Subject: welding arm for our rental cells

We run arc-welding cells inside other firms' factories. The cells stay ours, and so do the repair bills. We need 200 floor-mounted six-axis welding robots a year, with the torch cable led through the wrist so that it cannot snag on the work.

Each must carry 6 kg, reach 2.2 m from the waist axis to the wrist centre, and repeat within 0.1 mm. Our weld programs already use these axis limits:
- waist ±155°, 106°/s
- shoulder 130° forward and 68° back from upright, 135°/s
- elbow 75° down and 110° up from square, 128°/s
- forearm roll ±153°, 168°/s
- wrist bend 130° down and 120° up, 324°/s
- flange ±360°, 504°/s

It has to fit what we own: M20 floor anchors on a 320 mm square, tools to ISO 9409-1-63-4-M6, a 350 A torch cable 26 mm thick with 31 mm ends, and cabinets for six 230 V servo motors of 6.2 kW together. Leave a place near the elbow for our wire feeder, four M8 on 90 × 60 mm. Our lifting gear stops at 280 kg.

The cells are indoors, with spatter and grinding dust. The wrist should be IP54, the rest IP40. One technician with hand tools does the repairs. He must be able to change the torch cable without opening the arm, and the robot must keep its position while the cabinet is off. If an axis runs away into the end of its travel at full speed, we want to replace small parts and not a gearbox.

We can pay about 19,000 euros for the arm without its cabinet. A general machine works will build it. It cannot grind gear teeth, and its fitters have no time to match parts by hand.

## Design

**What 6 kg at 2.2 m asks**

The shoulder axis stands 170 mm ahead of the waist. The lower arm is 730 long. The forearm line lies 250 above the elbow and runs 1,290 to the wrist centre. Reach is 170 + 730 + √(250² + 1290²) = 2,214 mm.

I take the payload's centre up to 0.4 m ahead of the bend axis and 0.2 m off the flange's axis. Link masses are estimates until castings are weighed.

| Axis | Ratio | Motor at top speed, rpm | Load to hold, N m | Rated at joint, N m | Motor × ratio, N m |
|---|---|---|---|---|---|
| Waist | 147 | 2,597 of 3,000 | 1,330 in a 0.3 s ramp | 980, peak 2,450 | 1,404 |
| Shoulder | 121 | 2,722 of 3,000 | about 960 | 1,078 | 1,391 |
| Elbow | 153 | 3,264 of 6,000 | about 360 | 410 | 487 |
| Roll | 160 | 4,480 of 6,000 | about 35 | 56 | 203 |
| Bend | 93.3 | 5,040 of 6,000 | 28 | 34 | 60 |
| Flange | 53.6 | 4,500 of 6,000 | 12 | 15 | 34 |

The waist's need is 215 kg m² × 1.85 rad/s ÷ 0.3 s. On the same ramp the shoulder needs 148 × 2.36 ÷ 0.3 + 960 = 2,120 of its 2,690 N m peak. Before losses, the reducer and not the motor sets the limit on every axis.

**Three choices that shape the arm**

| Choice | Taken | Rejected, and why |
|---|---|---|
| Holding the shoulder | 2.4 kW motor and reducer alone | A counterbalance: 960 N m already fits within 1,078, so it would only add cost and wearing parts |
| Driving the wrist | Two 200 W motors in the forearm, with belts | Motors at the elbow with two hollow shafts round the cable: each is over 900 long, and a worn bearing means stripping the forearm |
| Stopping the waist | Buffer plus a steel web that bends | Buffer alone: no room, as worked out below |

**Iron below, aluminium beyond the elbow**

Base, turret and lower arm are ductile iron, which is stiff and takes the stops' blows. The elbow housing and the castings beyond it are aluminium. An elbow casting of about 15 kg would weigh 40 in iron. The extra 25 kg × 9.81 × 0.85 m = 208 N m would overload the shoulder.

**Waist gears this shop can cut**

A module 2 pair, 22 to 88 teeth, drives a hollow reducer of 36.75 to 1. At peak torque the teeth carry 2,450 ÷ 36.75 ÷ 0.088 m = 758 N on a face 20 wide, or about 57 MPa in bending and 490 in contact, where steel of 30 HRC bears some 700. They need no hard case. Both gears are 42CrMo4 bought at 30 HRC and hobbed last, so no quench moves the teeth and nothing needs tooth grinding. The backlash of 0.08 mm becomes 0.08 ÷ 88 ÷ 36.75 × 2,214 = 0.055 mm at full reach.

**A clear road for the torch cable**

The cable slides in a fixed aluminium tube of 32.5 bore, which passes its 31 mm ends. It then crosses to a liner of 36 bore in the wrist. The wrist fork stands on one side only and leaves this line open. The bend reducer is hollow too: the flange's drive shaft runs through it to a bevel pair.

The roll reducer has a 55 bore. A thin sleeve inside it leaves 8.3 mm round the guide tube for the wrist motors' leads, the thickest of which is 7. Beyond the sleeve they lie in a loose coil that opens and closes with the roll. The reducer's crossed roller bearing is the forearm's only one. It carries about 190 N m at rest and an estimated 470 on the hardest ramp, of 580 allowed.

**Runaways**

I assume that polyurethane stores 3.3 J/cm³ at half its height.

- Waist: ½ × 215 × 1.85² = 370 J, which needs 112 cm³. A buffer of 63 × 36 at radius 150 would run into the reducer's ring, whose radius is 123. One of 45 diameter would be 70 high, and the dog's two end positions lie only 83 apart. So a 45 × 30 buffer takes about 157 J, and the stop's web bends for the rest. Stop and buffers are then replaced.
- Shoulder: ½ × 148 × 2.36² = 412 J, and about 160 J more from the arm's weight when it runs back stretched out, against 513 J in a 60 × 55 buffer, which is then squeezed past half its height. The 572 J ask for a height of 62, so it must be made taller.
- Elbow, downward: about 138 J, against 166 J in a 40 × 40 buffer.

All three stops act from link to link, so the arm's own energy bypasses that axis's reducer. The shoulder's blow still tilts the waist's bearing by 572 ÷ (30 ÷ 156) = 2,970 N m on average, against 2,450 allowed in running: the maker's shock limit must cover its peak, or the buffer be longer and softer. A motor that still pushes adds 2,450 × 15 ÷ 150 = 245 J at the waist, so its web must be sized for that too. At shoulder and elbow the motor's peak is about as strong as the buffer's average, so no taller buffer helps: the cabinet must cut these drives before the buffers are met.

**Pieces and processes at 200 a year**

| Pieces | Material | Process and what it asks |
|---|---|---|
| Base, turret, lower arm | Ductile iron | Sand cast and milled; 1.2° draft, 3 mm left for machining |
| Elbow housing, neck, motor housing, fork | A356 | The same |
| Wrist plate, wrist head | 6061 | Milled |
| Collar, wrist ring, pulleys, tube holder | 6061 | Turned |
| Gear, pinion | 42CrMo4 | Turned, bores ground, hobbed |
| Tool flange, liner, cable tube, cross shaft, elbow ring, pinion washer | C45 | Turned; running surfaces ground |
| Dog, shoulder stop; waist stop | C45; S355 | Milled |
| Motor, hatch, gland, port, socket and floor plates | S235 | Laser cut from stock sheet, some tapped |
| Round cover; zero tag | 5052; 304 | Laser cut |
| Four covers | PC-ABS V0 | Moulded, 3 mm wall |
| Sleeve, guide tube | 6061 | Sawn tube |
| Sleeve nose, tube mouths | Acetal | Turned |
| Long cover's gasket; battery board | Foam; FR4 | Laser cut; etched |

Motors, reducers, belts, bevels, bearings, seals, buffers and connectors are bought. Castings that need a fixed angle are joined by one dowel in a hole and one in a slot 0.03 wider, or by a pilot and one dowel, so nobody fits them by hand.

**Leads**

Power and encoder sockets sit at the rear of the base. The leads make one loose turn in the base, with at least 0.88 m to take the waist's twist: 155° ÷ 0.88 = 176° a metre. Two conduit loops cross shoulder and elbow. A 3.6 V cell in the base keeps the encoders counting, and is changed while the cabinet feeds them.

**Building and mending it**

The turret comes down on the base with its reducer already fitted. Shoulder drive and lower arm follow. The elbow is built on the bench and screwed on, then neck, motor housing, fork and wrist. The wrist motors sit on slotted plates under one long cover. With this and the wrist's round cover off, a belt is changed and tightened from outside. The torch cable draws out to the rear through its guide tube, whose mouth stands outside the covers.

**Check against the brief**

| Target | Verdict |
|---|---|
| 6 kg | Met on estimated masses, with the payload's centre within the 0.4 and 0.2 m above; to be confirmed by weighing. Not shown for the waist's bearing, which has 5% to spare |
| 2.2 m | Met: 2,214 mm |
| Axis speeds | Met, by the motor speeds above |
| Axis ranges | Met by the joints, not in every pose: on a flat floor the elbow touches down at about 123° forward, so the full 130° needs a plinth, which is 650 high for the stop's sake. With the arm far forward, the folded forearm can also reach drum and base, so the controller needs zones |
| 0.1 mm | To be tested from one side, as ISO 9283 does. From both sides, waist gears and bevels alone can give 0.055 + 0.07 = 0.125, so the bevels must be seated closer and their teeth thinned less |
| 280 kg | Not shown: 237 specified, but my link estimates add up to 255, before guard and larger stops. The finished robot must be weighed |
| Anchors, tool flange, torch cable's size, 230 V and 6.2 kW | Met: 22 mm holes on a 320 square; four M6 on a circle of 63; bores of 32.5 and 36 for the 31 ends; 230 V motors of 2 + 2.4 + 1 + 0.4 + 0.2 + 0.2 = 6.2 kW |
| Torch cable that cannot snag | Missed past about 60° of bend, where it bows out: see the last weak spot |
| Feeder place | Met: four M8 on 90 × 60. A 10 kg feeder adds 97 N m at the shoulder, which leaves about 20, too little to trust before the links are weighed. A runaway with it on is missed: the stops are not sized for it, so they must be sized again with it on, and the shoulder's buffers made taller, since turret and arm leave no room for wider ones |
| IP54 and IP40 | To be tested; the elbow's covers have no gaskets |
| Cable change | Met: its ends pass both bores with no cover off |
| Position kept | Met for 2,600 mAh ÷ 0.6 mA = 4,300 h with the cabinet off, on a fresh cell. The tightest brake, at the elbow, holds 3.8 × 153 = 581 N m against 360 |
| Runaway | To be crash-tested at waist, shoulder and elbow down, once the stops are resized as above. Missed elsewhere: elbow up, roll and bend have only the controller's limits, and on a flat floor the elbow lands before the arm meets its forward stop. Elbow up, roll and bend need buffered stops, sized from their energies. The plinth is 650 high, where 230 would do for the range alone: squeezed by 30 at radius 156, the forward buffer lets the arm on to 130 + 1.5 + 11 = 142.5°. Raised as far as the elbow allows, the forearm then still slopes down by 142.5 − 110 = 32.5°. The wrist centre lies 1,290 × sin 32.5° − 250 × cos 32.5° − 730 × cos 142.5° − 510 = 551 below the robot's feet, and the fork reaches 61 lower, which makes 612. A forearm held much lower still lands before the stop is met, so that case stays missed. The flange needs no stop: its two turns already pass every angle, so a runaway meets nothing hard and can only wring the torch cable |
| 19,000 euros | Not costed; no counterbalance, unhardened gears, sand castings and laser-cut plates serve it. Quotes must be added up before release |
| One technician, hand tools | Met for the wrist's belts, covers and buffers. Missed for the motors, the heaviest of which weighs 11 kg: the arm must be propped first, since the brakes sit in the motors, so an adjustable strut must be added that bolts across shoulder or elbow and holds the full load. Its seats on turret, arm and elbow, and the loads on them, have still to be worked out. The model that follows lacks every change asked for here; strut, stops, spare belt and cable guard must be in it before release. Missed for the large links, such as the lower arm with about 60 kg, and the reducers behind them, which need lifting gear, for the roll belt, which can be changed only with the forearm off, and for the tube mouths, which need a press and are locked by the guide tube until the motor housing is off. A spare belt must be tied round the sleeve behind the wrist leads, whose plugs can then pass through it, if it fits, and a draw screw replace the press. Would the buyer allow lifting gear for the rest? |
| No tooth grinding | Met: the waist's gears are hobbed last, the bevels bought |
| No hand fitting | Met: one 0.5 shim serves every wrist. Seats and bought parts are toleranced so that the bevel pinion lies within 0.25 of its place along its axis, and the bevel gear within 0.15. At worst this closes the mesh by 2 × tan 20° × (0.25 × sin 21.8° + 0.15 × sin 68.2°) = 0.17, and teeth of full thickness would bind. So each gear's teeth are 0.12 thinner, which gives 0.24 of play. The most that can come of it is 0.24 + 0.17 = 0.41, or 0.41 ÷ 37.5 ÷ 30 × 200 = 0.07 mm at 0.2 m off the flange's axis, which shows when a point is approached from both sides |

Weak spots, all still open:
- The waist bearing sees an estimated 2,320 of 2,450 N m of tilt on hard ramps. A 10 kg feeder adds about 190, so the shoulder's ramp must be longer with it on. Both loads must be worked out again from the links' true weights.
- The roots of the shoulder's and elbow's dogs and lugs need a look for cracks after a crash at full speed. A crack there costs a casting, so their stress at the buffers' peak force must be worked out first.
- Past about 60° of bend the torch cable bows out and needs roughly 150 mm spare behind the elbow. The bow could snag at the wrist, so it needs a smooth guard that swings with the head, as one on the forearm would stand in the head's way. Trials over the whole bend must shape it, and show that a new cable still threads through.

design.py (build123d, millimetres) builds the pieces and their assembly, and ends with product, the parts list, where each made piece names the folder of its shop programs. Its other words: bodies: what moves as one, the first standing still; joins: how the copies of a body hold; joints: a tree, each at 0 in the pose drawn; couples: gears, screws, belts and cables; cables: drawn only; order: each copy with the way it comes from, and how far; show: about six seconds of the product at work; stands: false if it is held, hung or bolted down; mounted: what a wall, door or bench holds; yearly: how many are made in a year; spec: the ratings, loads, sizes and flows of such a product; drives: what moves each axis; tools: tool points with their payload. Part 1 of 5:

FILE: design.py
"""Six-axis welding robot with a hollow wrist: 6 kg at 2.2 m."""
import functools
import math
from collections import namedtuple

from build123d import *


# ---------------------------------------------------------------- axes
SHOULDER_X, SHOULDER_Z = 170, 510  # J2, ahead of J1 and above the floor
ARM_LENGTH = 730  # J2 to J3
ELBOW_OFFSET = 250  # J3 to the J4 line
FOREARM_LENGTH = 1290  # along J4 to the wrist centre
ARM_LEAN, FOREARM_RISE, WRIST_BEND = 30, 31, 39

# Each link has x along it and y along J2; its pieces are drawn in that frame.
GROUND = Location()
ARM = Pos(SHOULDER_X, 0, SHOULDER_Z) * Rot(0, -90 - ARM_LEAN, 0)
ELBOW = Pos((ARM * Pos(ARM_LENGTH, 0, 0)).position) * Rot(0, -FOREARM_RISE, 0)
FOREARM = ELBOW * Pos(0, 0, ELBOW_OFFSET)
WRIST = FOREARM * Pos(FOREARM_LENGTH, 0, 0) * Rot(0, -WRIST_BEND, 0)

DRAFT = math.tan(math.radians(1.2))
STOCK = 3  # left on castings for machining
PRINT = 28  # how far cores reach into the sand
LEAD = 0.8  # lead-in chamfer of bores and spigots
PLAY, WIDE_PLAY = 0.03, 0.1  # a pilot is this much under its bore, under and from 90 across
TIGHT = 0.02  # seats of dowels and bearing rings grip by this much
DOWEL_TRAVEL = 1  # a dowel that only clocks a piece has this much room each way along its slot
FLOAT = 0.5  # end play of a bearing ring that slides on its seat
KEYED, KEY_PLAY = 8, 0.1  # a stop is sunk this deep, with this play a side, so that its screws bear no shear
PITCH = {3: 0.5, 4: 0.7, 5: 0.8, 6: 1, 8: 1.25, 10: 1.5, 12: 1.75, 14: 2}
CLEARANCE = {3: 3.4, 4: 4.5, 5: 5.5, 6: 6.6, 8: 9, 10: 11, 12: 13.5, 14: 15.5}
CAP_HEAD = {3: 5.5, 4: 7, 5: 8.5, 6: 10, 8: 13, 10: 16, 12: 18, 14: 21}  # ISO 4762
BUTTON_HEAD = {3: 5.7, 4: 7.6, 5: 9.5}  # ISO 7380
COUNTERBORE = {3: 6, 4: 8, 5: 9.5, 6: 11, 8: 14, 10: 18, 12: 20}
HARD_WASHER = {6: (6.4, 11, 1.6), 8: (8.4, 15, 1.6), 12: (13, 20, 2)}  # ISO 7092, 300 HV
EYE_BOLT, EYE_BOLT_SEAT, EYE_BOLT_LENGTH = 12, 32, 22  # threads for DIN 580 eye bolts, which come out once the robot stands
ZERO_PIN, NOTCH = 6, 3.175  # at an axis's zero, this pin passes through two holes, or this blade lies in two notches
# An overrun at full speed and reach squeezes a buffer to about half its height. At the waist it also bends the stop, which is then replaced with its buffers.
Buffer = namedtuple("Buffer", "d height stud")  # the stud is as long as it is thick
WAIST_BUFFER, ARM_BUFFER, BUFFER_GAP = Buffer(45, 30, 8), Buffer(60, 55, 10), 1.5  # a buffer is met so many degrees past the range
ELBOW_BUFFER = Buffer(40, 40, 8)
WAIST_RANGE, ARM_BACK, ARM_FORWARD, ELBOW_DOWN, ELBOW_UP = 155, 68, 130, 75, 110
CONDUIT_D, CONDUIT_THREAD, FITTING_PITCH, FITTING_SEAT = 34.5, 36, 1.5, 48  # corrugated conduit NW 29, and its fittings
GUIDE_D, GUIDE_WALL, TORCH_WAY = 34.925, 1.2, 36  # the way through forearm and wrist takes a 350 A torch cable of 26, with ends of 31


# ---------------------------------------------------------------- drawing aids
# A face is named by the way it looks ("-Y") and its place on that axis; a spot gives the other two coordinates in order.
def point(way, at, spot=(0, 0)):
    xyz = list(spot)
    xyz.insert("XYZ".index(way[-1]), at)
    return Vector(xyz)


def sign(way):
    return -1 if way[0] == "-" else 1


def face_plane(way, at, spot=(0, 0)):
    return Plane(point(way, at, spot), x_dir=point(way, 0, (1, 0)), z_dir=point(way, sign(way)))


def slip(d):
    return d - (PLAY if d < 90 else WIDE_PLAY)


def polar(radius, angle, centre=(0, 0)):
    return centre[0] + radius * math.cos(math.radians(angle)), centre[1] + radius * math.sin(math.radians(angle))


def ring(radius, count, first=0, centre=(0, 0)):
    return [polar(radius, first + 360 * k / count, centre) for k in range(count)]


def grid(us, vs):
    return [(u, v) for u in us for v in vs]


def rectangle(u0, u1, v0, v1, r):
    return [(u0 + r, v0 + r, r), (u1 - r, v0 + r, r), (u1 - r, v1 - r, r), (u0 + r, v1 - r, r)]


def around(centre, half, more, r):
    return rectangle(centre[0] - half[0] - more, centre[0] + half[0] + more, centre[1] - half[1] - more, centre[1] + half[1] + more, r)


def grown(circles, by):
    return [(u, v, r + by) for u, v, r in circles]


def arcs(circles, inset=0):
    """An outline runs anticlockwise round circles (u, v, r), joined by tangents; r < 0 is a hollow. Gives each arc: centre, r, first and last angle."""
    ways = [math.degrees(math.atan2(b[1] - a[1], b[0] - a[0]) - math.acos((a[2] - b[2]) / math.dist(a[:2], b[:2])))
            for a, b in zip(circles, circles[1:] + circles[:1])]
    return [((u, v), r - inset, first, first + ((last - first) % 360 if r > 0 else -((first - last) % 360)))
            for (u, v, r), first, last in zip(circles, ways[-1:] + ways, ways)]


def outline(way, at, circles, inset=0):
    if len(circles) == 1:
        return Wire.make_circle(circles[0][2] - inset, face_plane(way[-1], at, circles[0][:2]))
    bends = [[point(way, at, polar(r, a, centre)) for a in (first, (first + last) / 2, last)] for centre, r, first, last in arcs(circles, inset)]
    return Wire([edge for a, b in zip(bends, bends[1:] + bends[:1]) for edge in (Edge.make_three_point_arc(*a), Edge.make_line(a[2], b[0]))])


def prism(way, circles, start, end, inset=0):
    return Solid.extrude(Face(outline(way, start, circles, inset)), point(way, end - start))


def rod(way, d, start, end, spot=(0, 0)):
    return prism(way, [(*spot, d / 2)], start, end)


def slab(way, circles, low, high, parting=0, edges=(0, 0), inset=0, draft=DRAFT):
    """An outline drawn from low to high, with draft away from the parting and its two rims rounded."""
    levels = [low, parting, high] if low < parting < high and draft else [low, high]
    solid = Solid.make_loft([outline(way, at, circles, inset + draft * abs(at - parting)) for at in levels], ruled=True)
    for end, radius in zip((0, -1), edges):
        if radius:
            solid = solid.fillet(radius, solid.faces().sort_by(getattr(Axis, way))[end].edges())
    return solid


def turned(way, profile, spot=(0, 0), flared=False):
    """A profile of (diameter, place along the axis), revolved. flared: its last stretch is an arc that starts along the axis."""
    corners = [point(way, at, (spot[0] + d / 2, spot[1])) for d, at in profile]
    rim = Wire.make_polygon(corners)
    if flared:
        rim = Wire([*Wire.make_polygon(corners[-1:] + corners[:-1], close=False).edges(), Edge.make_tangent_arc(corners[-2], point(way, 1), corners[-1])])
    return Solid.revolve(Face(rim), 360, Axis(point(way, 0, spot), point(way, 1)))


def cone(way, spot, *steps):
    """A solid of revolution through steps of (diameter, place along the axis)."""
    return turned(way, [(0, steps[0][1]), *steps, (0, steps[-1][1])], spot)


def edge_frame(circles, after, distance, y, lean=0):
    """A frame on the straight that follows one arc of a side outline, distance along it; its z points outward."""
    centre, r, _, angle = arcs(circles)[after]
    x, z = polar(distance, angle + 90, polar(r - DRAFT * abs(y), angle, centre))
    return Pos(x, y, z) * Rot(0, 90 - angle, 0) * Rot(lean, 0, 0)


def tilted(frame, spots, way, at):
    return [frame * face_plane(way, at, spot).location for spot in spots]


# Machined features. Each is listed once, and serves the drawing, the screws and the machine's program.
Facing = namedtuple("Facing", "name way at frame", defaults=[GROUND])  # all beyond this plane is taken off
Pocket = namedtuple("Pocket", "name way top at circles frame", defaults=[GROUND])  # from top down to its floor
Slot = namedtuple("Slot", "name way top at ends width frame", defaults=[GROUND])  # one cutter wide
Bore = namedtuple("Bore", "name way top at d spot lead frame", defaults=[(0, 0), LEAD, GROUND])  # a seat with a lead-in
Holes = namedtuple("Holes", "name way at spots d depth kind pitch blind frame", defaults=["drill", 0, False, GROUND])


def tapped(name, way, at, spots, size, depth, blind=True, pitch=0, frame=GROUND):
    return Holes(name, way, at, spots, size, depth, "tap", pitch or PITCH[size], blind, frame)


def lead_in(name, way, at, d, spot=(0, 0)):
    """The chamfer at the far end of a bore that is cut from the other side."""
    return Bore(name, way, at, at - sign(way) * LEAD, d, spot)


def clear(name, way, at, spots, size, depth):
    return Holes(name, way, at, spots, CLEARANCE[size], depth)


def sunk(name, way, seat, spots, d, height, frame=GROUND):
    """Counterbores or spot faces, from height above their seat."""
    return Holes(name, way, seat + sign(way) * height, spots, d, height, "flat", 0, True, frame)


def reamed(name, way, at, spots, d, depth, blind=True):
    return Holes(name, way, at, spots, d, depth, "ream", 0, blind)


def dowel_slot(dowels, centre=(0, 0)):
    """A slot for the last of these dowels, in the piece that lies on them. It points at what centres that piece, and takes up the scatter of their distance"""
    way, (u, v) = "+-"[sign(dowels.way) > 0] + dowels.way[-1], dowels.spots[-1]
    angle = math.degrees(math.atan2(v - centre[1], u - centre[0]))
    ends = [(*polar(side * DOWEL_TRAVEL, angle, (u, v)), (dowels.d + TIGHT + PLAY) / 2) for side in (-1, 1)]
    return Pocket("dowel's slot", way, dowels.at, dowels.at - sign(way) * (dowels.depth + 1), ends)


def stud_hole(buffer, frame):
    """The thread of a buffer, which stands along this frame's z."""
    return tapped("buffer", "+Z", 0, [(0, 0)], buffer.stud, 1.25 * buffer.stud, frame=frame)


def through(holes, thick):
    """The clearance holes of a piece that lies on these tapped holes."""
    return clear(holes.name, holes.way, holes.at + sign(holes.way) * thick, holes.spots, holes.d, thick)


def counterbored(holes, grip, thick):
    """The counterbores of that piece, which leave grip under the heads."""
    return sunk(holes.name + " heads", holes.way, holes.at + sign(holes.way) * grip, holes.spots, COUNTERBORE[holes.d], thick - grip)


def pilot_hole(holes):
    """The drill that goes before a tap or reamer: its diameter, and how much deeper it goes in a blind hole."""
    return (round(holes.d - holes.pitch + 0.01, 1), 2.5 * holes.pitch) if holes.kind == "tap" else (round(holes.d) - 0.2, 1)


Seal = namedtuple("Seal", "way at bore cord spot", defaults=[(0, 0)])  # an O-ring in a face
SQUEEZE = 0.2


def seal_room(seal):
    """The floor of its groove, and the groove's inner and outer diameter."""
    return seal.at - sign(seal.way) * (1 - SQUEEZE) * seal.cord, seal.bore - seal.cord / 3, seal.bore + 7 * seal.cord / 3


def seal_seat(seal):
    floor, _, outer = seal_room(seal)
    return Bore("O-ring seat", seal.way, seal.at, floor, outer, seal.spot, 0)


# Steps of (diameter, where it starts). nose and mouth: a long lead-in at the start, outside and inside, as (diameter, length)
# flare: the bore opens to the end on an arc, as (diameter, length)
Turned = namedtuple("Turned", "way outside inside end spot nose mouth flare", defaults=[(0, 0), None, None, None])


def contour(steps, end, side, lead=None):
    """The steps as a line of (diameter, place), with a chamfer on each corner that stands out. side: 1 outside, -1 inside."""
    line = []
    for k, (d, start) in enumerate(steps):
        stop = steps[k + 1][1] if k + 1 < len(steps) else end
        rises = [side * (d - steps[n][0]) / 2 if 0 <= n < len(steps) else 9 for n in (k - 1, k + 1)]
        first, last = (0.5 if rise >= 1 else max(rise, 0) for rise in rises)
        line += [(d - 2 * side * first, start), (d, start + 0.5)] if first else [(d, start)]
        line += [(d, stop - 0.5), (d - 2 * side * last, stop)] if last else [(d, stop)]
    if lead:
        line[:2] = [(lead[0], steps[0][1]), (steps[0][0], steps[0][1] + lead[1])]
    return [p for p, q in zip(line, line[1:] + [(0, 1e9)]) if math.dist(p, q) > 1e-6]


def outer_line(blank):
    return contour(blank.outside, blank.end, 1, blank.nose)


def inner_line(blank):
    if not blank.inside:
        return [(0, blank.outside[0][1]), (0, blank.end)]
    line = contour(blank.inside, blank.end, -1, blank.mouth)
    if blank.flare:
        line[-2:] = [(blank.inside[-1][0], blank.end - blank.flare[1]), (blank.flare[0], blank.end)]
    return line


def revolved(blank):
    return turned(blank.way, outer_line(blank)[::-1] + inner_line(blank), blank.spot, bool(blank.flare))


def removed(feature):
    """The solids that a feature takes away."""
    way, out = feature.way, sign(feature.way)
    if isinstance(feature, Facing):
        solids = [rod(way, 4000, feature.at, feature.at + out * 300)]
    elif isinstance(feature, Pocket):
        solids = [prism(way, feature.circles, feature.at, feature.top)]
    elif isinstance(feature, Slot):
        solids = [prism(way, [(*end, feature.width / 2) for end in feature.ends], feature.at, feature.top)]
    elif isinstance(feature, Bore):
        mouth = [(feature.d, feature.top - out * feature.lead), (feature.d + 2 * feature.lead, feature.top)] if feature.lead else [(feature.d, feature.top)]
        solids = [cone(way, feature.spot, *[(feature.d, feature.at)] * (abs(feature.top - feature.at) > feature.lead + 0.01), *mouth)]
    else:
        end = feature.at - out * feature.depth
        steps = [(feature.d, feature.at), (feature.d, end)]
        if feature.blind and feature.kind in ("tap", "ream"):
            drill, further = pilot_hole(feature)
            steps += [(drill, end), (drill, end - out * further)]
        solids = [cone(way, spot, *steps) for spot in feature.spots]
    return [feature.frame * solid for solid in solids]


def machine(features):
    for feature in features:
        add(removed(feature), mode=Mode.SUBTRACT)


def seats(link, holes, lift=0):
    """Where screws or pins stand on these holes: lift above their face, or on the floor of a counterbore."""
    return tilted(link * holes.frame, holes.spots, holes.way, holes.at + sign(holes.way) * (-holes.depth if holes.kind == "flat" else lift))


def on(link, way, at, spot=(0, 0), turn=0):
    """The place of a piece that is drawn along its own z and stands on a face of a link."""
    return link * face_plane(way, at, spot).location * Rot(0, 0, turn)


def hexagon(flats, start, end):
    """A hexagon along z with its corners broken at the far end."""
    corners, lip = flats / math.cos(math.radians(30)), math.copysign(0.06 * flats, end - start)
    bar = Solid.extrude(Face(Wire.make_polygon([(*spot, start) for spot in ring(corners / 2, 6)])), (0, 0, end - start))
    return bar & cone("Z", (0, 0), (corners + 1, start), (corners + 1, end - 1.5 * lip), (0.98 * flats, end))


def box(x0, x1, y0, y1, z0, z1):
    return Solid.make_box(x1 - x0, y1 - y0, z1 - z0, Plane((x0, y0, z0)))


# ---------------------------------------------------------------- bought drives
# AC servos with brake and absolute encoder. Flange faces are those of the 130, 80 and 60 frames.
Servo = namedtuple("Servo", "frame body length flange pilot proud circle screw shaft tip shoulder key plug")
SERVO_2KW = Servo(130, 125, 180, 12, 110, 6, 145, 8, 22, 55, 10, 6, 24)
SERVO_2400W = SERVO_2KW._replace(body=143, length=198)
SERVO_1KW = Servo(80, 112, 140, 8, 70, 3, 90, 6, 19, 35, 6, 6, 16)
SERVO_400W = Servo(60, 94, 118, 7, 50, 3, 70, 5, 14, 30, 4, 5, 12)
SERVO_200W = Servo(60, 76, 100, 7, 50, 3, 70, 5, 14, 30, 4, 5, 12)
KEYWAY_DEPTH = {2: 1, 5: 2.3, 6: 2.8}  # DIN 6885, in the hub
SHAFT_THREAD = 18  # M6 in the end of the two larger shafts
# Hollow strain-wave units with crossed roller bearings; sizes 32 and 25 are the large-bore kind. proud: the input shaft's end over the output's face
Wave = namedtuple("Wave", "flange thick circle screw body depth face length bore shaft proud output out_circle out_count out_screw end end_circle end_screw")
WAVE_32 = Wave(147, 11, 132, 5, 115, 32.5, 25, 65.5, 55, 60, 1, 97, 72, 12, 5, 69, 62, 3)
WAVE_25 = Wave(93, 8, 85, 3, 78, 24, 21, 53, 41, 46, -1, 68, 60, 12, 3, 54, 47.5, 3)
WAVE_20 = Wave(95, 8, 84, 3, 74, 25.5, 19, 51.5, 21, 26, 1, 62, 46, 8, 4, 34, 27.5, 3)
# HTD 5M belts
BELT_PITCH, BELT_WIDTH, BELT_LAND, BELT_BACK, GROOVE_WIDTH, GROOVE_DEPTH = 5, 9, 0.57, 1.17, 3.2, 2.3
TIP_ROUND = 0.5  # the tips of an HTD 5M pulley lie in the root fillets of the belt's teeth
Belt = namedtuple("Belt", "driver driven teeth")
ROLL_BELT, BEND_BELT, TWIST_BELT = Belt(30, 48, 70), Belt(24, 28, 156), Belt(28, 20, 190)


def motor_spots(servo, centre=(0, 0)):
    return ring(servo.circle / 2, 4, 45, centre)


def input_end(wave):
    """Where a strain-wave unit's input face lies, from its seat."""
    return wave.face + wave.proud - wave.length


def pitch_radius(teeth):
    return teeth * BELT_PITCH / (2 * math.pi)


def belt_span(belt):
    """The distance between the pulleys, the slant of the runs, and the length of one run."""
    r1, r2, centres = pitch_radius(belt.driver), pitch_radius(belt.driven), belt.teeth * BELT_PITCH / 2
    for _ in range(20):
        slant = math.asin((r1 - r2) / centres)
        run = (belt.teeth * BELT_PITCH - r1 * (math.pi + 2 * slant) - r2 * (math.pi - 2 * slant)) / 2
        centres = math.hypot(run, r1 - r2)
    return centres, slant, run


def belt_phases(belt):
    """The angles of a groove of each pulley that meets a tooth of the belt."""
    _, slant, run = belt_span(belt)
    top = 90 - math.degrees(slant)
    return top + 180 / belt.driver, top - math.degrees((BELT_PITCH / 2 - run) % BELT_PITCH / pitch_radius(belt.driven))


# ---------------------------------------------------------------- base
BASE_TOP, BASE_RADIUS, SKIRT_RADIUS, BASE_WALL = 184, 125, 184, 11
FOOT, FOOT_RADIUS, FOOT_HEIGHT, SOLE, SOLE_UNDER = 160, 51, 33, 22, 7
FLARE = [(130, 135), (142, 88), (161, 48)]  # radius and height
BOX_REAR, BOX_HALF, BOX_TOP = -268, 88, 158
SOLE_SWEEP = 600  # the sole's sides are hollow between the feet
SOLE_OUTLINE = [c for a in (0, 90, 180, 270) for c in ((*polar(SOLE_SWEEP + 192, a), -SOLE_SWEEP), (*polar(FOOT * math.sqrt(2), a + 45), FOOT_RADIUS - 3))]
FEET = grid((-FOOT, FOOT), (-FOOT, FOOT))
BASE_CEILING, BOX_CEILING, CARRIER_FACE, CARRIER_D, SEAL_FLOOR, TUBE_LIP_SEAL = 157, 136, 181, 180, 172.5, (60, 80, 8)
CARRIER_SPOTS = [polar(68, a + b) for a in (0, 120, 240) for b in (-24, 0, 24)]
STOP_SEAT, STOP_SPOTS, STOP_REAR, STOP_HALF = 154, grid((-222, -200), (-12.5, 12.5)), -244, 26
DOG_RADIUS, DOG_HALF, WAIST_BUFFER_Z, WAIST_ZERO = 150, 20, 236, (-148, 0)
# The stop's nose is a wedge, whose flanks face the dog squarely and each carry a buffer
WAIST_BUFFERS = [Rot(0, 0, side * (WAIST_RANGE + BUFFER_GAP)) * Pos(DOG_RADIUS, side * (DOG_HALF + WAIST_BUFFER.height), WAIST_BUFFER_Z) * Rot(side * 90, 0, 0) for side in (1, -1)]
WEDGE_ANGLE, WEDGE_TIP = math.radians(180 - WAIST_RANGE - BUFFER_GAP), 6
STOP_CHEEK = tuple((WAIST_BUFFERS[0] * Pos(28.5, 0, -5)).position)[:2]
WAIST_STOP_OUTLINE = [(-(DOG_HALF + WAIST_BUFFER.height + WEDGE_TIP) / math.sin(WEDGE_ANGLE), 0, WEDGE_TIP), (*STOP_CHEEK, 5),
                      (STOP_REAR + 5, STOP_HALF - 5, 5), (STOP_REAR + 5, 5 - STOP_HALF, 5), (STOP_CHEEK[0], -STOP_CHEEK[1], 5)]
DRAIN_SPOT, DRAIN_Z, DRAIN_SEAT = polar(68, 60), 169, 118  # fresh grease drives the old down through the reducer and out here
DRAIN_SEAL = Seal("+Z", CARRIER_FACE, 12, 3, DRAIN_SPOT)
BULKHEAD, LEADS_Z, INSERT_D = (-152, -140), 56, 50  # parts the box from the bell, and grips the leads behind the sockets
EARTH_SPOT, EARTH_SEAT = (-200, -45), BOX_CEILING + 1  # a bare face
Hatch = namedtuple("Hatch", "name way at centre half")  # half: of its window
SERVICE = Hatch("service", "-Y", -83, (-212.5, 88), (31, 26))
BOARD_HATCH = Hatch("board", "+Y", 83, (-204, 88), (40, 27))


def hatch_holes(hatch):
    return tapped(f"{hatch.name} plate", hatch.way, hatch.at, [corner[:2] for corner in around(hatch.centre, hatch.half, 5, 0)], 4, 8, False)


def hatch_cuts(hatch):
    name, way, at, centre, half = hatch
    return [Pocket(f"{name} seat", way, sign(way) * BOX_HALF, at, around(centre, half, 13, 7)),
            Pocket(f"{name} window", way, at, at - sign(way) * 9, around(centre, half, 0, 7)), hatch_holes(hatch)]


ANCHOR_HOLES = Holes("anchor holes", "-Z", 0, FEET, 22, FOOT_HEIGHT)
ANCHOR_SEATS = sunk("anchor seats", "+Z", FOOT_HEIGHT - 2, FEET, 44, 2.5)
CARRIER_HOLES = clear("carrier screws", "+Z", CARRIER_FACE, CARRIER_SPOTS, 12, 24)
CARRIER_SEATS = sunk("carrier screw seats", "-Z", BASE_CEILING + 3, CARRIER_SPOTS, 20, 3.5)
CARRIER_DOWEL = reamed("carrier dowel", "-Z", CARRIER_FACE, [polar(68, 300)], 10 - TIGHT, 12)  # the reducer's own pin hole
DRAIN_HOLE = tapped("grease drain", "+Y", DRAIN_SEAT, [(DRAIN_SPOT[0], DRAIN_Z)], 10, 11, False, 1)
WAIST_STOP_HOLES = tapped("stop block", "+Z", STOP_SEAT, STOP_SPOTS, 12, STOP_SEAT - BOX_CEILING, False)
SOCKET_PLATE_HOLES = tapped("socket plate", "-X", BOX_REAR, grid((-68, 68), (22, 76, 130)), 5, 12, False)
FLOOR_HOLES = tapped("floor plate", "-Z", SOLE_UNDER, [(0, -178), (178, 0), (0, 178), (-235, 82), (-235, -82)], 4, 8)
EARTH_HOLE = tapped("earth screw", "-Z", EARTH_SEAT, [EARTH_SPOT], 6, 11)
BASE_CUTS = [
    *(Pocket("foot", "-Z", -STOCK - 1, 0, [(x, y, FOOT_RADIUS + 4)]) for x, y in FEET), Facing("top", "+Z", BASE_TOP), Facing("rear face", "-X", BOX_REAR),
    Bore("carrier pilot", "+Z", BASE_TOP, CARRIER_FACE, CARRIER_D), Bore("seal seat", "+Z", CARRIER_FACE, SEAL_FLOOR, TUBE_LIP_SEAL[1]),
    Bore("cable way", "+Z", SEAL_FLOOR, BASE_CEILING - 1, 68, lead=0),
    Pocket("stop seat", "+Z", BOX_TOP + 1, STOP_SEAT, grown(WAIST_STOP_OUTLINE, KEY_PLAY)),
    Pocket("socket window", "-X", BOX_REAR, BOX_REAR + 13, rectangle(-58, 58, 28, 124, 10)),
    sunk("lead hole", "-X", BULKHEAD[1] + 1, [(0, LEADS_Z)], INSERT_D, BULKHEAD[1] - BULKHEAD[0] + 2), sunk("earth seat", "-Z", EARTH_SEAT, [EARTH_SPOT], 50, 2),
    *hatch_cuts(SERVICE), *hatch_cuts(BOARD_HATCH),
    ANCHOR_SEATS, ANCHOR_HOLES, CARRIER_SEATS, CARRIER_HOLES, dowel_slot(CARRIER_DOWEL),
    WAIST_STOP_HOLES, SOCKET_PLATE_HOLES, EARTH_HOLE, FLOOR_HOLES,
    tapped("eye bolts", "+Z", FOOT_HEIGHT, grid((-134, 134), (-134, 134)), EYE_BOLT, EYE_BOLT_LENGTH),
    seal_seat(DRAIN_SEAL), sunk("drain well", "+Z", DRAIN_Z - 5, [DRAIN_SPOT], 10, CARRIER_FACE - DRAIN_Z + 5),
    sunk("grease plug seat", "+Y", DRAIN_SEAT, DRAIN_HOLE.spots, 16, 6), Holes("drain way", "+Y", DRAIN_SEAT, DRAIN_HOLE.spots, 9, DRAIN_SEAT - DRAIN_SPOT[1]), DRAIN_HOLE,
]


def bell(top):
    with BuildSketch(Plane.XZ) as section:
        with BuildLine():
            Polyline((SKIRT_RADIUS, SOLE - 1), (SKIRT_RADIUS + 1, SOLE_UNDER), (0, SOLE_UNDER), (0, top), (BASE_RADIUS, top))
            Spline((BASE_RADIUS, top), *FLARE, (SKIRT_RADIUS, SOLE - 1))
        make_face()
    return Solid.revolve(section.sketch.face(), 360, Axis.Z)


@functools.cache
def base_body():
    with BuildPart() as body:
        add(bell(BASE_TOP + STOCK))
        add(slab("Z", rectangle(BOX_REAR - 6, -40, -BOX_HALF, BOX_HALF, 12), SOLE_UNDER, BOX_TOP, SOLE_UNDER, (0, 7)))
        fillet(body.edges(Select.NEW).filter_by(lambda e: e.center().Z > SOLE_UNDER + 1), 8)
        add(slab("Z", SOLE_OUTLINE, SOLE_UNDER, SOLE, SOLE_UNDER, (0, 5)))
        add([slab("Z", [(x, y, FOOT_RADIUS)], -STOCK, FOOT_HEIGHT, SOLE_UNDER, (0, 3)) for x, y in FEET])
    return body.part


@functools.cache
def base_core():
    """The rooms of bell and box, open to the floor"""
    room = rectangle(BOX_REAR + 12, -60, 12 - BOX_HALF, BOX_HALF - 12, 4)
    skirt, bulkhead = 2 * (SKIRT_RADIUS - BASE_WALL - 12), rectangle(*BULKHEAD, -100, 100, 2)
    with BuildPart() as core:
        add(cone("Z", (0, 0), (skirt - 2, SOLE_UNDER - PRINT), (skirt, SOLE_UNDER), (skirt - 2, SOLE), *((2 * (r - BASE_WALL - 1), z - 2) for r, z in FLARE[::-1]),
                 (2 * (BASE_RADIUS - BASE_WALL) + 4, BASE_CEILING - 5), (2 * (BASE_RADIUS - BASE_WALL) - 6, BASE_CEILING)))
        add(prism("Z", room, SOLE_UNDER, BOX_CEILING))
        add(slab("Z", room, SOLE_UNDER - PRINT, SOLE_UNDER, SOLE_UNDER))
        add([prism("Z", bulkhead, SOLE_UNDER, BASE_CEILING), slab("Z", bulkhead, -PRINT, SOLE_UNDER, SOLE_UNDER, draft=-DRAFT)], mode=Mode.SUBTRACT)
    return core.part


def make_base():
    with BuildPart() as base:
        add(base_body())
        add(base_core(), mode=Mode.SUBTRACT)
        machine(BASE_CUTS)
    return base.part


# ---------------------------------------------------------------- turret
RING_FOOT, RING_D, TURRET_FOOT, DRUM_TOP, DRUM_RADIUS, FLANGE_RADIUS = 200, 246, 260, 345, 127, 133
WALL_NEAR, WALL_FAR, WALL_RADIUS = -46, 20, 136
SHOULDER = (SHOULDER_X, SHOULDER_Z)
WALL_OUTLINE = [(*SHOULDER, WALL_RADIUS), (-66, 365, 48), (-60, 250, 48), (148, 240, 20)]
GEAR_MODULE, PINION_TEETH, GEAR_TEETH, WAIST_MOTOR_ANGLE = 2, 22, 88, 105
WAIST_MOTOR = polar(GEAR_MODULE * (PINION_TEETH + GEAR_TEETH) / 2, WAIST_MOTOR_ANGLE)
WAIST_MOTOR_SEAT, TUBE_SEAT, WAIST_PILOT, SHOULDER_PILOT, SHOULDER_FLOOR = 355, 336, 198, 190, -4
PORT = (-10, 391)
PORT_OUTLINE = [(-28, 389, 37), (52, 366, 14), (52, 392, 14), (-8, 391, 37)]
# The lower arm's two buffers have their faces on radii at these angles from it. Each meets a flat face as large as itself:
# leaning forward the stop block's head, leaning back a lug of the wall. These frames lie on those faces, with x outward
ARM_DOG_RADIUS, ARM_BUFFER_Y, ARM_BUFFER_ANGLES = 156, -80, {1: -17.5, -1: 34}
FORWARD_FACE, BACK_FACE = (Pos(SHOULDER_X, 0, SHOULDER_Z) * Rot(0, side * (lean + BUFFER_GAP) - 90 - ARM_BUFFER_ANGLES[side], 0) for side, lean in ((1, ARM_FORWARD), (-1, ARM_BACK)))
STOP_TOP, STOP_FLOOR = ARM_BUFFER_Y - ARM_BUFFER.d / 2, WALL_NEAR + KEYED
STOP_OUTLINE = [(120, 368, 18), (232, 330, -20), *((*tuple((FORWARD_FACE * Pos(r, 0, -5)).position)[::2], 5) for r in (182, 129.5)), (*SHOULDER, -124), (114, 382, 11)]
LUG_ROOT, LUG_TOP = rectangle(127.5, 188, -STOCK - 1, 36, 5), rectangle(129, 186, 0.5 - STOCK, 20, 5)
DOG_OUTLINE, DOG_PAD, DOG_PAD_FAR = around((DOG_RADIUS, 0), (DOG_HALF, DOG_HALF), 0, 5), rectangle(110, 179, 236, 294, 10), 36
TUBE_SEAL = Seal("-Z", TUBE_SEAT, TUBE_LIP_SEAL[0], 3)
WALL_POCKET = [(-88, 370, 13), (92, 370, 13), (66, 426, 6), (-13, 478, 6)]  # the wall is solid behind the lug's face
TURRET_RIM = edge_frame(WALL_OUTLINE, 0, 168, -11)  # the harness leaves here
SHOULDER_ZERO = (144, 20)  # up and to the rear of J2, with the arm plumb

WAIST_CASE_HOLES = tapped("waist reducer", "-Z", TURRET_FOOT, ring(112, 16), 10, 18)
DOG_HOLES = tapped("dog", "-Z", TURRET_FOOT + KEYED, [corner[:2] for corner in around((DOG_RADIUS, 0), (0, 0), DOG_HALF / 2, 0)], 8, 18)
TUBE_HOLES = tapped("cable tube", "-Z", TUBE_SEAT, ring(39, 4, 45), 5, 12)
WAIST_MOTOR_HOLES = tapped("waist motor", "+Z", WAIST_MOTOR_SEAT, motor_spots(SERVO_2KW, WAIST_MOTOR), 8, 15)
SHOULDER_CASE_HOLES = tapped("shoulder reducer", "-Y", WALL_NEAR, ring(110, 16, 0, SHOULDER), 10, 21)
SHOULDER_MOTOR_HOLES = tapped("shoulder motor", "+Y", WALL_FAR, motor_spots(SERVO_2400W, SHOULDER), 8, 15)
PORT_HOLES = tapped("port plate", "-Y", WALL_NEAR, [(-52, 374), (-48, 408), (54, 364), (54, 394)], 5, 9)
SHOULDER_STOP_HOLES = tapped("shoulder stop", "-Y", STOP_FLOOR, [(117, 370), (139, 366), (222, 381)], 10, 18)
DRUM_PLUG_HOLE = tapped("grease port", "-Y", -123, [(20, 308)], 10, 15, False, 1)
DRUM_VENT_HOLE = tapped("grease vent", "+Z", DRUM_TOP - 3, [(72, 62)], 10, 10, False, 1)
SHOULDER_VENT_HOLE = tapped("grease vent", "+Y", WALL_FAR, [polar(80, 90, SHOULDER)], 10, WALL_FAR - SHOULDER_FLOOR, False, 1)
TURRET_CONDUIT_HOLE = tapped("conduit", "+Z", -1.5, [(0, 0)], CONDUIT_THREAD, 14, False, FITTING_PITCH, TURRET_RIM)
TURRET_EYE_HOLE = tapped("eye bolt", "+Z", 636, [(205, -2)], EYE_BOLT, EYE_BOLT_LENGTH)
TURRET_CUTS = [
    Facing("foot", "-Z", TURRET_FOOT), Bore("waist pilot", "-Z", TURRET_FOOT, TURRET_FOOT + 8, WAIST_PILOT),
    Pocket("tube seat", "-Z", TUBE_SEAT - 3, TUBE_SEAT, [(0, 0, 48)]), seal_seat(TUBE_SEAL), Bore("tube bore", "-Z", seal_room(TUBE_SEAL)[0], WAIST_MOTOR_SEAT + 7, TUBE_SEAL.bore, lead=0.5),
    Pocket("dog's seat", "-Z", TURRET_FOOT, DOG_HOLES.at, grown(DOG_OUTLINE, KEY_PLAY)),
    Pocket("motor table", "+Z", WAIST_MOTOR_SEAT + 7, WAIST_MOTOR_SEAT, rectangle(WAIST_MOTOR[0] - 76, WAIST_MOTOR[0] + 76, WAIST_MOTOR[1] - 68, WAIST_MOTOR[1] + 76, 10)),
    Bore("waist motor pilot", "+Z", WAIST_MOTOR_SEAT, WAIST_MOTOR_SEAT - 7, SERVO_2KW.pilot, WAIST_MOTOR),
    Bore("pinion way", "+Z", WAIST_MOTOR_SEAT - 7, TUBE_SEAT - 4, 60, WAIST_MOTOR, 0),
    Pocket("reducer pad", "-Y", WALL_NEAR - 4, WALL_NEAR, [(*SHOULDER, 127)]), Pocket("port pad", "-Y", WALL_NEAR - 4, WALL_NEAR, grown(PORT_OUTLINE, 2)),
    Pocket("stop pad", "-Y", WALL_NEAR - 4, WALL_NEAR, rectangle(92, 240, 346.5, 420, 12)),
    Pocket("lug's face", "-Y", STOP_TOP, ARM_BUFFER_Y + ARM_BUFFER.d / 2 + 1, around((ARM_DOG_RADIUS, -11), (43, 11), 0, 10), BACK_FACE),
    Bore("shoulder pilot", "-Y", WALL_NEAR, SHOULDER_FLOOR, SHOULDER_PILOT, SHOULDER), Bore("shoulder motor pilot", "-Y", SHOULDER_FLOOR, WALL_FAR + 4, SERVO_2400W.pilot, SHOULDER),
    Bore("port", "-Y", WALL_NEAR, WALL_NEAR + 15, 58, PORT),
    Pocket("stop seat", "-Y", WALL_NEAR, STOP_FLOOR, grown(STOP_OUTLINE, KEY_PLAY)),
    Pocket("motor face", "+Y", WALL_FAR + 4, WALL_FAR, [(*SHOULDER, 106)]), lead_in("shoulder motor pilot", "+Y", WALL_FAR, SERVO_2400W.pilot, SHOULDER),
    *(sunk("grease plug seat", hole.way, hole.at, hole.spots, 16, 4.5) for hole in (DRUM_PLUG_HOLE, DRUM_VENT_HOLE)),
    sunk("fitting seat", "+Z", TURRET_CONDUIT_HOLE.at, [(0, 0)], FITTING_SEAT, 2.5, TURRET_RIM), sunk("eye bolt seat", "+Z", TURRET_EYE_HOLE.at, TURRET_EYE_HOLE.spots, EYE_BOLT_SEAT, 10),
    reamed("waist zero", "-Z", TURRET_FOOT, [WAIST_ZERO], ZERO_PIN, 32, False),
    reamed("shoulder zero", "+Y", 8, [(SHOULDER_X - SHOULDER_ZERO[1], SHOULDER_Z + SHOULDER_ZERO[0])], ZERO_PIN, 32, False),
    WAIST_CASE_HOLES, DOG_HOLES, TUBE_HOLES, WAIST_MOTOR_HOLES, SHOULDER_CASE_HOLES, SHOULDER_MOTOR_HOLES, PORT_HOLES, SHOULDER_STOP_HOLES,
    DRUM_PLUG_HOLE, DRUM_VENT_HOLE, SHOULDER_VENT_HOLE, TURRET_CONDUIT_HOLE, TURRET_EYE_HOLE,
]


@functools.cache
def turret_body():
    raw, (mx, my) = TURRET_FOOT - 9, WAIST_MOTOR
    with BuildPart() as body:
        add(rod("Z", 2 * DRUM_RADIUS, raw, DRUM_TOP + 5) & slab("Y", rectangle(-200, 200, 200, DRUM_TOP, 5), -150, 150))
        add(slab("Y", WALL_OUTLINE, WALL_NEAR + 2, WALL_FAR - 2, edges=(4, 5)))
        fillet(body.edges(Select.NEW).filter_by(lambda e: e.center().X > 100 and e.center().Y < -43 and raw + 20 < e.center().Z < DRUM_TOP - 20), 45)
        add(cone("Z", (0, 0), (2 * FLANGE_RADIUS, raw), (2 * FLANGE_RADIUS, 276), (2 * DRUM_RADIUS - 4, 285)))
        # corner that carries the waist's zero mark
        add(prism("Z", [(-143, -88, 14), (-72, -72, 26), (-72, 10, 26), (-146, 0, 14)], raw, 310) & cone("Z", (0, 0), (400, raw), (400, 268), (220, 301)))
        # lug that stops the arm leaning back
        add(BACK_FACE * Solid.make_loft([outline("Y", WALL_NEAR + 4, LUG_ROOT), outline("Y", STOP_TOP, LUG_TOP)], ruled=True))
        fillet(body.edges(Select.NEW), 4)
        # pads for reducer, port, stop and motor
        add(slab("Y", [(*SHOULDER, 126)], WALL_NEAR - STOCK, -20))
        add(slab("Y", PORT_OUTLINE, WALL_NEAR - STOCK, -20, inset=-2))
        add(slab("Y", [STOP_OUTLINE[0], (200, 366, 16), (222, 384, 9), (130, 410, 20)], WALL_NEAR - STOCK, -20, inset=-2))
        add(slab("Y", [(*SHOULDER, 100)], 10, WALL_FAR + STOCK))
        # lug for the shoulder's zero mark
        add(slab("Y", [(141, 630, 8), (159, 630, 8), (150, 657, 12)], -22, 8, edges=(3, 3)))
        fillet(body.edges(Select.NEW), 4)
        # pad that closes the dog's seat on the far side
        add(slab("Y", DOG_PAD, 0, DOG_PAD_FAR, edges=(0, 4)))
        # table of the waist motor and housing of its pinion
        add(slab("Y", rectangle(mx - 70, mx + 70, 326, WAIST_MOTOR_SEAT + 6, 8), 0, my + 68, edges=(0, 4)))
        add(slab("Y", rectangle(mx - 46, mx + 46, 273, 340, 12), 0, my + 44, edges=(0, 8)))
        add(slab("Y", rectangle(-250, 400, TURRET_FOOT - 6, 700, 5), -150, 190), mode=Mode.INTERSECT)
        add(cone("Y", SHOULDER, (SHOULDER_PILOT - 14, SHOULDER_FLOOR - STOCK), (SHOULDER_PILOT - 8, SHOULDER_FLOOR - 2 * STOCK), (SHOULDER_PILOT - 5, -60)), mode=Mode.SUBTRACT)
    return body.part


@functools.cache
def turret_cores():
    """The gear room, and the pocket behind the wall where the cables rise"""
    roof, mouth = TUBE_SEAT - 2, WAIST_PILOT - 2 * STOCK
    with BuildPart() as gears:
        add(cone("Z", (0, 0), (mouth, TURRET_FOOT - 50), (mouth, 288), (224, 296), (224, roof - 5), (214, roof)))
        add(cone("Z", WAIST_MOTOR, (58, 287), (66, 291), (66, roof)))
        add(slab("Y", rectangle(-250, 250, TURRET_FOOT - 6 - PRINT, 400, 5), -150, 190), mode=Mode.INTERSECT)
    with BuildPart() as pocket:
        add(slab("Y", WALL_POCKET, WALL_NEAR + 14, WALL_FAR + 14, edges=(3, 0)))
    return [gears.part, pocket.part]


def make_turret():
    with BuildPart() as turret:
        add(turret_body())
        add(turret_cores(), mode=Mode.SUBTRACT)
        machine(TURRET_CUTS)
    return turret.part


# ---------------------------------------------------------------- lower arm (z points to its rear)
ARM_INNER, ARM_PARTING, ARM_FLOOR, ARM_WALL = -116, -122, -135, 8
SHOULDER_OUTPUT, SHOULDER_OUTPUT_D, ELBOW_OUTPUT, ELBOW_OUTPUT_D = -100, 180, -91, 135  # the reducers' output faces
ELBOW_AXIS = (ARM_LENGTH, 0)
ARM_FRONT, ARM_REAR = (420, -789, -770), (365, -1700, 1810)  # the two sweeps of its outline
ARM_OUTLINE = [(0, 0, 103), ARM_FRONT, (*ELBOW_AXIS, 77), ARM_REAR]
ARM_FACE = [(-115, -139), (-70, -151), (-10, -179), (80, -201), (200, -201), (350, -192), (550, -179), (730, -171), (820, -168)]
ARM_CHANNEL = [(150, 26, -197), (270, 38, -190), (400, 45, -182), (520, 41, -174), (618, 27, -171)]  # x, z and y of its floor
CHANNEL_RADIUS = 100
ARM_PADS = [(rectangle(106, 132, -18, 78, 8), -207), (rectangle(603, 662, 0, 74, 6), -179)]  # for the welder's hose clamps, at the channel's ends
ARM_MARK = polar(89, -111, ELBOW_AXIS)  # a rib on the elbow's boss
ARM_DOG_TOP = ARM_BUFFER_Y + ARM_BUFFER.d / 2 + 2
DOG_FLANKS = {side: Rot(0, -angle, 0) * Pos(ARM_DOG_RADIUS, 0, side * ARM_BUFFER.height) for side, angle in ARM_BUFFER_ANGLES.items()}
ARM_BUFFERS = [flank * Pos(0, ARM_BUFFER_Y, 0) * Rot(90 + side * 90, 0, 0) for side, flank in DOG_FLANKS.items()]
ARM_DOG = [(*tuple((DOG_FLANKS[side] * Pos(along, 0, side * (6 - STOCK))).position)[::2], 6) for side, along in ((1, -24), (1, 26), (-1, 26), (-1, -24))]
# A second dog, behind the elbow's boss, carries the buffer that stops the forearm on its way down. The buffer's face lies on a radius at this angle
ELBOW_STOP_RADIUS, ELBOW_STOP_Y, ELBOW_STOP_ANGLE = 121, -82, 71
ELBOW_DOG_TOP, ELBOW_LUG_TOP = ELBOW_STOP_Y + ELBOW_BUFFER.d / 2, ELBOW_STOP_Y - ELBOW_BUFFER.d / 2 - 1
ELBOW_DOG_FLANK = Pos(ARM_LENGTH, 0, 0) * Rot(0, -ELBOW_STOP_ANGLE, 0) * Pos(ELBOW_STOP_RADIUS, 0, -ELBOW_BUFFER.height)
ELBOW_BUFFER_AT = ELBOW_DOG_FLANK * Pos(0, ELBOW_STOP_Y, 0)
ELBOW_DOG, ELBOW_DOG_FLARE = [(-40, STOCK - 5, 5), (-62, -31, 7), (0, -22, 6), (16, STOCK - 6, 6)], [(176, -134), (310, -80)]
ELBOW_ZERO_RADIUS, ELBOW_ZERO_ANGLE, ZERO_EAR = 112, 115, 11  # an ear on the arm and one on the elbow, in line with the forearm square to the arm
ARM_ZERO = polar(ELBOW_ZERO_RADIUS, ELBOW_ZERO_ANGLE, ELBOW_AXIS)
ARM_WINDOWS, WINDOW_SEAT = [(255, 35), (480, 60)], -110
WINDOW_SPOTS = grid((-41, 41), (-28, 28))
SHOULDER_SPOTS = [spot for a in (0, 120, 240) for spot in (polar(49, a), *(polar(70, a + b) for b in (-17, 0, 17)))]
ELBOW_SPOTS = [(ARM_LENGTH + u, v * side) for u, v in ((-28, 40), (0, 42), (28, 40)) for side in (-1, 1)]

SHOULDER_HOLES = Holes("shoulder screws", "-Y", ARM_FLOOR, SHOULDER_SPOTS, 14.5, SHOULDER_OUTPUT - ARM_FLOOR)  # ISO 273 coarse for M12, under hard washers
ELBOW_HOLES = clear("elbow screws", "-Y", ARM_FLOOR, ELBOW_SPOTS, 14, ELBOW_OUTPUT - ARM_FLOOR)

SHOULDER_DOWEL = reamed("shoulder dowel", "-Y", SHOULDER_OUTPUT, [polar(66, 60)], 10 - TIGHT, 12)  # the reducers' own pin holes
ELBOW_DOWEL = reamed("elbow dowel", "-Y", ELBOW_OUTPUT, [polar(46, 0, ELBOW_AXIS)], 10 - TIGHT, 12)
ARM_PLUG_HOLES = tapped("grease ports", "-Y", ARM_FLOOR, [(0, 0), polar(46, 180, ELBOW_AXIS)], 10, 11, False, 1)
WINDOW_HOLES = tapped("gland plates", "+Y", WINDOW_SEAT, [(x + u, z + v) for x, z in ARM_WINDOWS for u, v in WINDOW_SPOTS], 5, 9)
PAD_HOLES = tapped("lower hose clamp", "-Y", ARM_PADS[0][1] + 2, [(119, -6), (119, 66)], 6, 20, False)  # two screws close them
UPPER_PAD_HOLES = tapped("upper hose clamp", "-Y", ARM_PADS[1][1], grid((614, 652), (10, 64)), 6, 10)
ARM_EARTH_HOLE, EARTH_BOSS_D = tapped("earth screw", "+Y", -166, [(ARM_WINDOWS[0][0] - 20, ARM_WINDOWS[0][1] - 9)], 6, 11), 18  # a bare boss under the lower window
# These go round each opening in the reducers' output faces, so that no grease reaches the screws
CENTRE_SEALS = [Seal("+Y", SHOULDER_OUTPUT, 42, 3), Seal("+Y", ELBOW_OUTPUT, 42, 3, ELBOW_AXIS)]
GREASE_WAY_SEAL = Seal("+Y", ELBOW_OUTPUT, 12, 3, ARM_PLUG_HOLES.spots[1])
ARM_JIG_HOLES = [*(stud_hole(ARM_BUFFER, frame) for frame in ARM_BUFFERS), stud_hole(ELBOW_BUFFER, ELBOW_BUFFER_AT),
                 tapped("eye bolt", "+X", ARM_LENGTH + 89, [(ARM_PARTING, 0)], EYE_BOLT, EYE_BOLT_LENGTH - 2)]
ARM_CUTS = [
    Pocket("shoulder boss", "+Y", SHOULDER_OUTPUT + 7, SHOULDER_OUTPUT + 3, [(0, 0, 108)]), Bore("shoulder pilot", "+Y", SHOULDER_OUTPUT + 3, SHOULDER_OUTPUT, SHOULDER_OUTPUT_D),
    Pocket("elbow boss", "+Y", ELBOW_OUTPUT + 7, ELBOW_OUTPUT + 3, [(*ELBOW_AXIS, 82)]), Bore("elbow pilot", "+Y", ELBOW_OUTPUT + 3, ELBOW_OUTPUT, ELBOW_OUTPUT_D, ELBOW_AXIS),
    *(Pocket("window pad", "+Y", WINDOW_SEAT + 4, WINDOW_SEAT, rectangle(x - 55, x + 55, z - 42, z + 42, 10)) for x, z in ARM_WINDOWS),
    Pocket("shoulder well", "-Y", ARM_FLOOR - 4, ARM_FLOOR, [(0, 0, 87)]), Pocket("elbow well", "-Y", ARM_FLOOR - 4, ARM_FLOOR, [(*ELBOW_AXIS, 61)]),
    sunk("clamp screw seats", "-Y", PAD_HOLES.at, PAD_HOLES.spots, 12, 2.5), sunk("earth seat", "+Y", ARM_EARTH_HOLE.at, ARM_EARTH_HOLE.spots, EARTH_BOSS_D + 2, STOCK),
    *map(seal_seat, (*CENTRE_SEALS, GREASE_WAY_SEAL)),
    SHOULDER_HOLES, ELBOW_HOLES, dowel_slot(SHOULDER_DOWEL), dowel_slot(ELBOW_DOWEL, ELBOW_AXIS), ARM_PLUG_HOLES, WINDOW_HOLES, PAD_HOLES, UPPER_PAD_HOLES, ARM_EARTH_HOLE,
    Holes("grease ways", "+Y", ELBOW_OUTPUT, ARM_PLUG_HOLES.spots, 9, ELBOW_OUTPUT - ARM_FLOOR),
    *(Pocket("buffer seat", "+Y", ARM_DOG_TOP, STOP_TOP - 1, around((0, -side * 11), (43, 11), 0, 10), flank) for side, flank in DOG_FLANKS.items()),
    Pocket("buffer seat", "+Y", ELBOW_DOG_TOP, ELBOW_LUG_TOP, rectangle(-45, 33, 0, 22, 10), ELBOW_DOG_FLANK),
    reamed("shoulder zero", "+Y", ARM_DOG_TOP, [SHOULDER_ZERO], ZERO_PIN, 10), reamed("elbow zero", "+Y", ARM_INNER + 8, [ARM_ZERO], ZERO_PIN, 22, False),
]


def under_face(wall):
    """All that lies behind the arm's outer face, and wall deeper."""
    with BuildSketch(Plane.XY.offset(-150)) as side:
        with BuildLine():
            face = Spline([(x, y + wall) for x, y in ARM_FACE])
            Polyline(face @ 1, (ARM_FACE[-1][0], 0), (ARM_FACE[0][0], 0), face @ 0)
        make_face()
    return Solid.extrude(side.sketch.face(), (0, 0, 300))


@functools.cache
def arm_body():
    with BuildPart() as body:
        add(slab("Y", ARM_OUTLINE, -215, ARM_INNER, ARM_PARTING, (0, 5)))
        add(under_face(0), mode=Mode.INTERSECT)
        fillet(body.faces().sort_by(Axis.Y)[0].edges(), 9)
        # channel for the torch hose; its ends lean outward
        ends = [Location((x, y, z), (0, 0, lean)) for (x, z, y), lean in zip(ARM_CHANNEL, (-20, 0, 0, 0, 20))]
        add(Solid.make_loft([end * outline("X", 0, [(-CHANNEL_RADIUS, 0, CHANNEL_RADIUS)]) for end in ends]), mode=Mode.SUBTRACT)
        # bosses on the reducers' outputs
        add(slab("Y", [(0, 0, 101)], ARM_PARTING, SHOULDER_OUTPUT + 2 * STOCK, ARM_PARTING))
        fillet(body.edges(Select.NEW), 3)
        add(slab("Y", [(*ELBOW_AXIS, 89)], -146, ELBOW_OUTPUT - 13, ARM_PARTING, (8, 3)))
        fillet(body.edges(Select.NEW), 4)
        add(slab("Y", [(*ELBOW_AXIS, 75)], ARM_PARTING, ELBOW_OUTPUT + 2 * STOCK, ARM_PARTING))
        fillet(body.edges(Select.NEW), 3)
        for x, radius in ((0, 89), (ARM_LENGTH, 63)):  # wells for the screws
            add(cone("Y", (x, 0), (2 * radius - 5, ARM_FLOOR - STOCK), (2 * radius, ARM_FLOOR - 2 * STOCK), (2 * radius + 4, -220)), mode=Mode.SUBTRACT)
        # dog for the shoulder's stops, and pads round the cable windows
        add(slab("Y", ARM_DOG, ARM_PARTING, ARM_DOG_TOP, ARM_PARTING, (0, 3)))
        fillet(body.edges(Select.NEW), 4)
        add([slab("Y", rectangle(x - 50, x + 50, z - 37, z + 37, 10), ARM_PARTING, WINDOW_SEAT + STOCK, ARM_PARTING) for x, z in ARM_WINDOWS])
        fillet(body.edges(Select.NEW), 3)
        add(slab("Y", [(*polar(r, ELBOW_ZERO_ANGLE, ELBOW_AXIS), ZERO_EAR) for r in (80, ELBOW_ZERO_RADIUS)], ARM_PARTING - 6, ARM_INNER + 8, ARM_PARTING, (2, 2)))
        add([slab("Y", pad, top, top + 12, top + 12, (2, 0)) for pad, top in ARM_PADS])
        add(slab("Y", [(*ARM_MARK, 3)], -137, -108, ARM_PARTING, (1.5, 1.5)))
        # dog for the elbow's stop, which flares out of the boss
        add(ELBOW_DOG_FLANK * slab("Y", ELBOW_DOG, ARM_FLOOR - 1, ELBOW_DOG_TOP, ARM_PARTING, (0, 3)) & cone("Y", ELBOW_AXIS, *ELBOW_DOG_FLARE, (ELBOW_DOG_FLARE[1][0], 0)))
        fillet(body.edges(Select.NEW), 3)
    return body.part


@functools.cache
def arm_core():
    """The room inside, held in the sand through the two windows"""
    front, rear = (*ARM_FRONT[:2], ARM_FRONT[2] - ARM_WALL - 1), (*ARM_REAR[:2], ARM_REAR[2] - ARM_WALL - 1)
    room = [(126, -34, 22), front, (632, -11, 20), (632, 63, 20), rear, (126, 66, 22)]
    with BuildPart() as core:
        add(slab("Y", room, -200, ARM_INNER - ARM_WALL, ARM_PARTING - 2, (0, 4)) & under_face(ARM_WALL + 6))
        add(prism("Y", rectangle(90, ARM_DOG_RADIUS + 45, -90, 120, 5), ARM_INNER - 2 * ARM_WALL, ARM_INNER), mode=Mode.SUBTRACT)  # doubles the wall under the dog
        add(slab("Y", [(*ARM_EARTH_HOLE.spots[0], EARTH_BOSS_D / 2)], -200, ARM_EARTH_HOLE.at + STOCK, -200), mode=Mode.SUBTRACT)
        add([slab("Y", rectangle(x - 33, x + 33, z - 21, z + 21, 10), -140, WINDOW_SEAT + PRINT, ARM_PARTING) for x, z in ARM_WINDOWS])
    return core.part


def make_lower_arm():
    with BuildPart() as arm:
        add(arm_body())
        add(arm_core(), mode=Mode.SUBTRACT)
        machine(ARM_CUTS + ARM_JIG_HOLES)
    return arm.part


# ---------------------------------------------------------------- elbow housing
ELBOW_FACE, ELBOW_SIDE, ELBOW_SHOULDER, BAY_RIM, ELBOW_WALL = -58, -55, 50, 120, 8
ELBOW_SEAT, ELBOW_PILOT, ELBOW_FLOOR, ELBOW_MOTOR_SEAT, ELBOW_RING_D = -26, 156, -5, 18, 196
THROAT = (52, 262)
COLUMN = [(0, 0, 110), (-130, 400, 522), (330, 208, 30), (235, 235, 20), (*THROAT, -150)]
COLUMN_WAIST = [(0, 0, 108.3), (-200, 410, 560), (278, 158, 34), (208, 185, 14), (*THROAT, -151.7)]
BAY = [(0, 0, 107.4), (-400, 440, 700), (168, 85, 42), (158, 108, 24), (*THROAT, -152.6)]
HEAD_REAR, HEAD_FRONT, HEAD_NEAR, HEAD_FAR, HEAD_TOP = 120, 303, -112, 80, 342
HEAD = [(131, 254, 16), (208, 210, 24), (HEAD_FRONT - 26, 232, 26), (HEAD_FRONT - 18, HEAD_TOP - 18, 18), (131, HEAD_TOP - 16, 16)]
CHIN, CHIN_ROOT = [(214, 214, 18), (274, 235, 23), (222, 252, 20)], [(200, 122, 25), (290, 180, 25), (220, 252, 20)]
PANEL, PANEL_DEPTH = [(134, 16, 10), (156, 22, 10), (212, 86, 10), (100, 86, 10)], 1.5  # sunk in the column's near side
ROLL = (0, ELBOW_OFFSET)
BARREL_FRONT, BARREL_D = 372, 168
ROLL_SEAT, ROLL_LEDGE, ROLL_MOTOR_ANGLE = 323, 262, 152.5
# The roll reducer's own sealed bearing is the forearm's only one. Forearm and payload tilt it by 190 N m at rest and 470 on the hardest ramp, of 580 allowed.
ROLL_OUTPUT, HOLDER_PILOT = ROLL_SEAT + WAVE_32.face, 55
ROLL_MOTOR = polar(belt_span(ROLL_BELT)[0], ROLL_MOTOR_ANGLE, ROLL)
JUNCTION = (110, 42)
TORCH_PORT = edge_frame(HEAD, 0, 54, -86, math.degrees(math.atan(DRAFT)))
ELBOW_PORT = Rot(0, -190, 0) * Pos(105, 62, 0) * Rot(0, 90, 0)  # the harness enters here
ELBOW_ZERO = [polar(r, ELBOW_ZERO_ANGLE + 90) for r in (90, ELBOW_ZERO_RADIUS)]
# The lug that meets the elbow's buffer stands on a bracket, which runs out into the barrel. They are drawn from the lug's face, with x outward
ELBOW_LUG_ANGLE = 90 + ELBOW_STOP_ANGLE + ELBOW_DOWN + BUFFER_GAP
ELBOW_LUG_FACE, LUG_FOOT = Rot(0, -ELBOW_LUG_ANGLE, 0), ELBOW_FACE - STOCK
ELBOW_LUG = [(100, -16, 5), (137, 5 - STOCK, 5), (130, 38, 5), (91, 46, 5)]
BRACKET_ROOT = [(86, -26, 5), (99, -22, 5), (101, 18, 5), (86, 26, 5)]
LUG_INSIDE = [(*polar(102, ELBOW_LUG_ANGLE + 10 + side * 24), 11) for side in (-1, 1)]  # room for the elbow ring to pass
FEEDER_SEAT, FEEDER_X, FEEDER_Y = HEAD_TOP + 4, (150, 240), (-5, 55)  # two pads for the wire feeder

ELBOW_CASE_SPOTS, ELBOW_CASE_SEAT = ring(87, 16, 11.25), 13.5
ELBOW_CASE_SEATS = sunk("elbow reducer screw heads", "+Y", ELBOW_CASE_SEAT, ELBOW_CASE_SPOTS, HARD_WASHER[8][1] + 1, BAY_RIM - ELBOW_CASE_SEAT)
ELBOW_VENT_HOLE = tapped("grease vent", "-X", -108, [(ELBOW_FLOOR, 0)], 10, 11, False, 1)
ELBOW_MOTOR_HOLES = tapped("elbow motor", "+Y", ELBOW_MOTOR_SEAT, motor_spots(SERVO_1KW), 6, 14)
JUNCTION_HOLES = tapped("plug block", "+Y", ELBOW_MOTOR_SEAT, [(JUNCTION[0], JUNCTION[1] + v) for v in (-42, 42)], 5, 12)
BAY_HOLES = tapped("bay cover", "+Y", BAY_RIM, [*(polar(100, a) for a in (112.5, 180, 247.5, 315)), (150, 17), (145, 120)], 5, 10)
SIDE_HOLES = tapped("side cover", "-Y", HEAD_NEAR, [(128, 332), (270, 333), (294, 290), (290, 221), (208, 195), (137, 242)], 4, 9)
REAR_HOLES = tapped("rear cover", "-X", HEAD_REAR, [(-94, 251), (-94, 330), (-18, 330), (61, 330), (61, 251), (-54, 251)], 4, 8)
ROLL_CASE_HOLES = tapped("roll reducer", "+X", ROLL_SEAT, ring(WAVE_32.circle / 2, 12, 0, ROLL), WAVE_32.screw, 16)
HOLDER_HOLES = tapped("tube holder", "-X", HEAD_REAR, ring(35, 2, 0, ROLL), 5, 13, False)
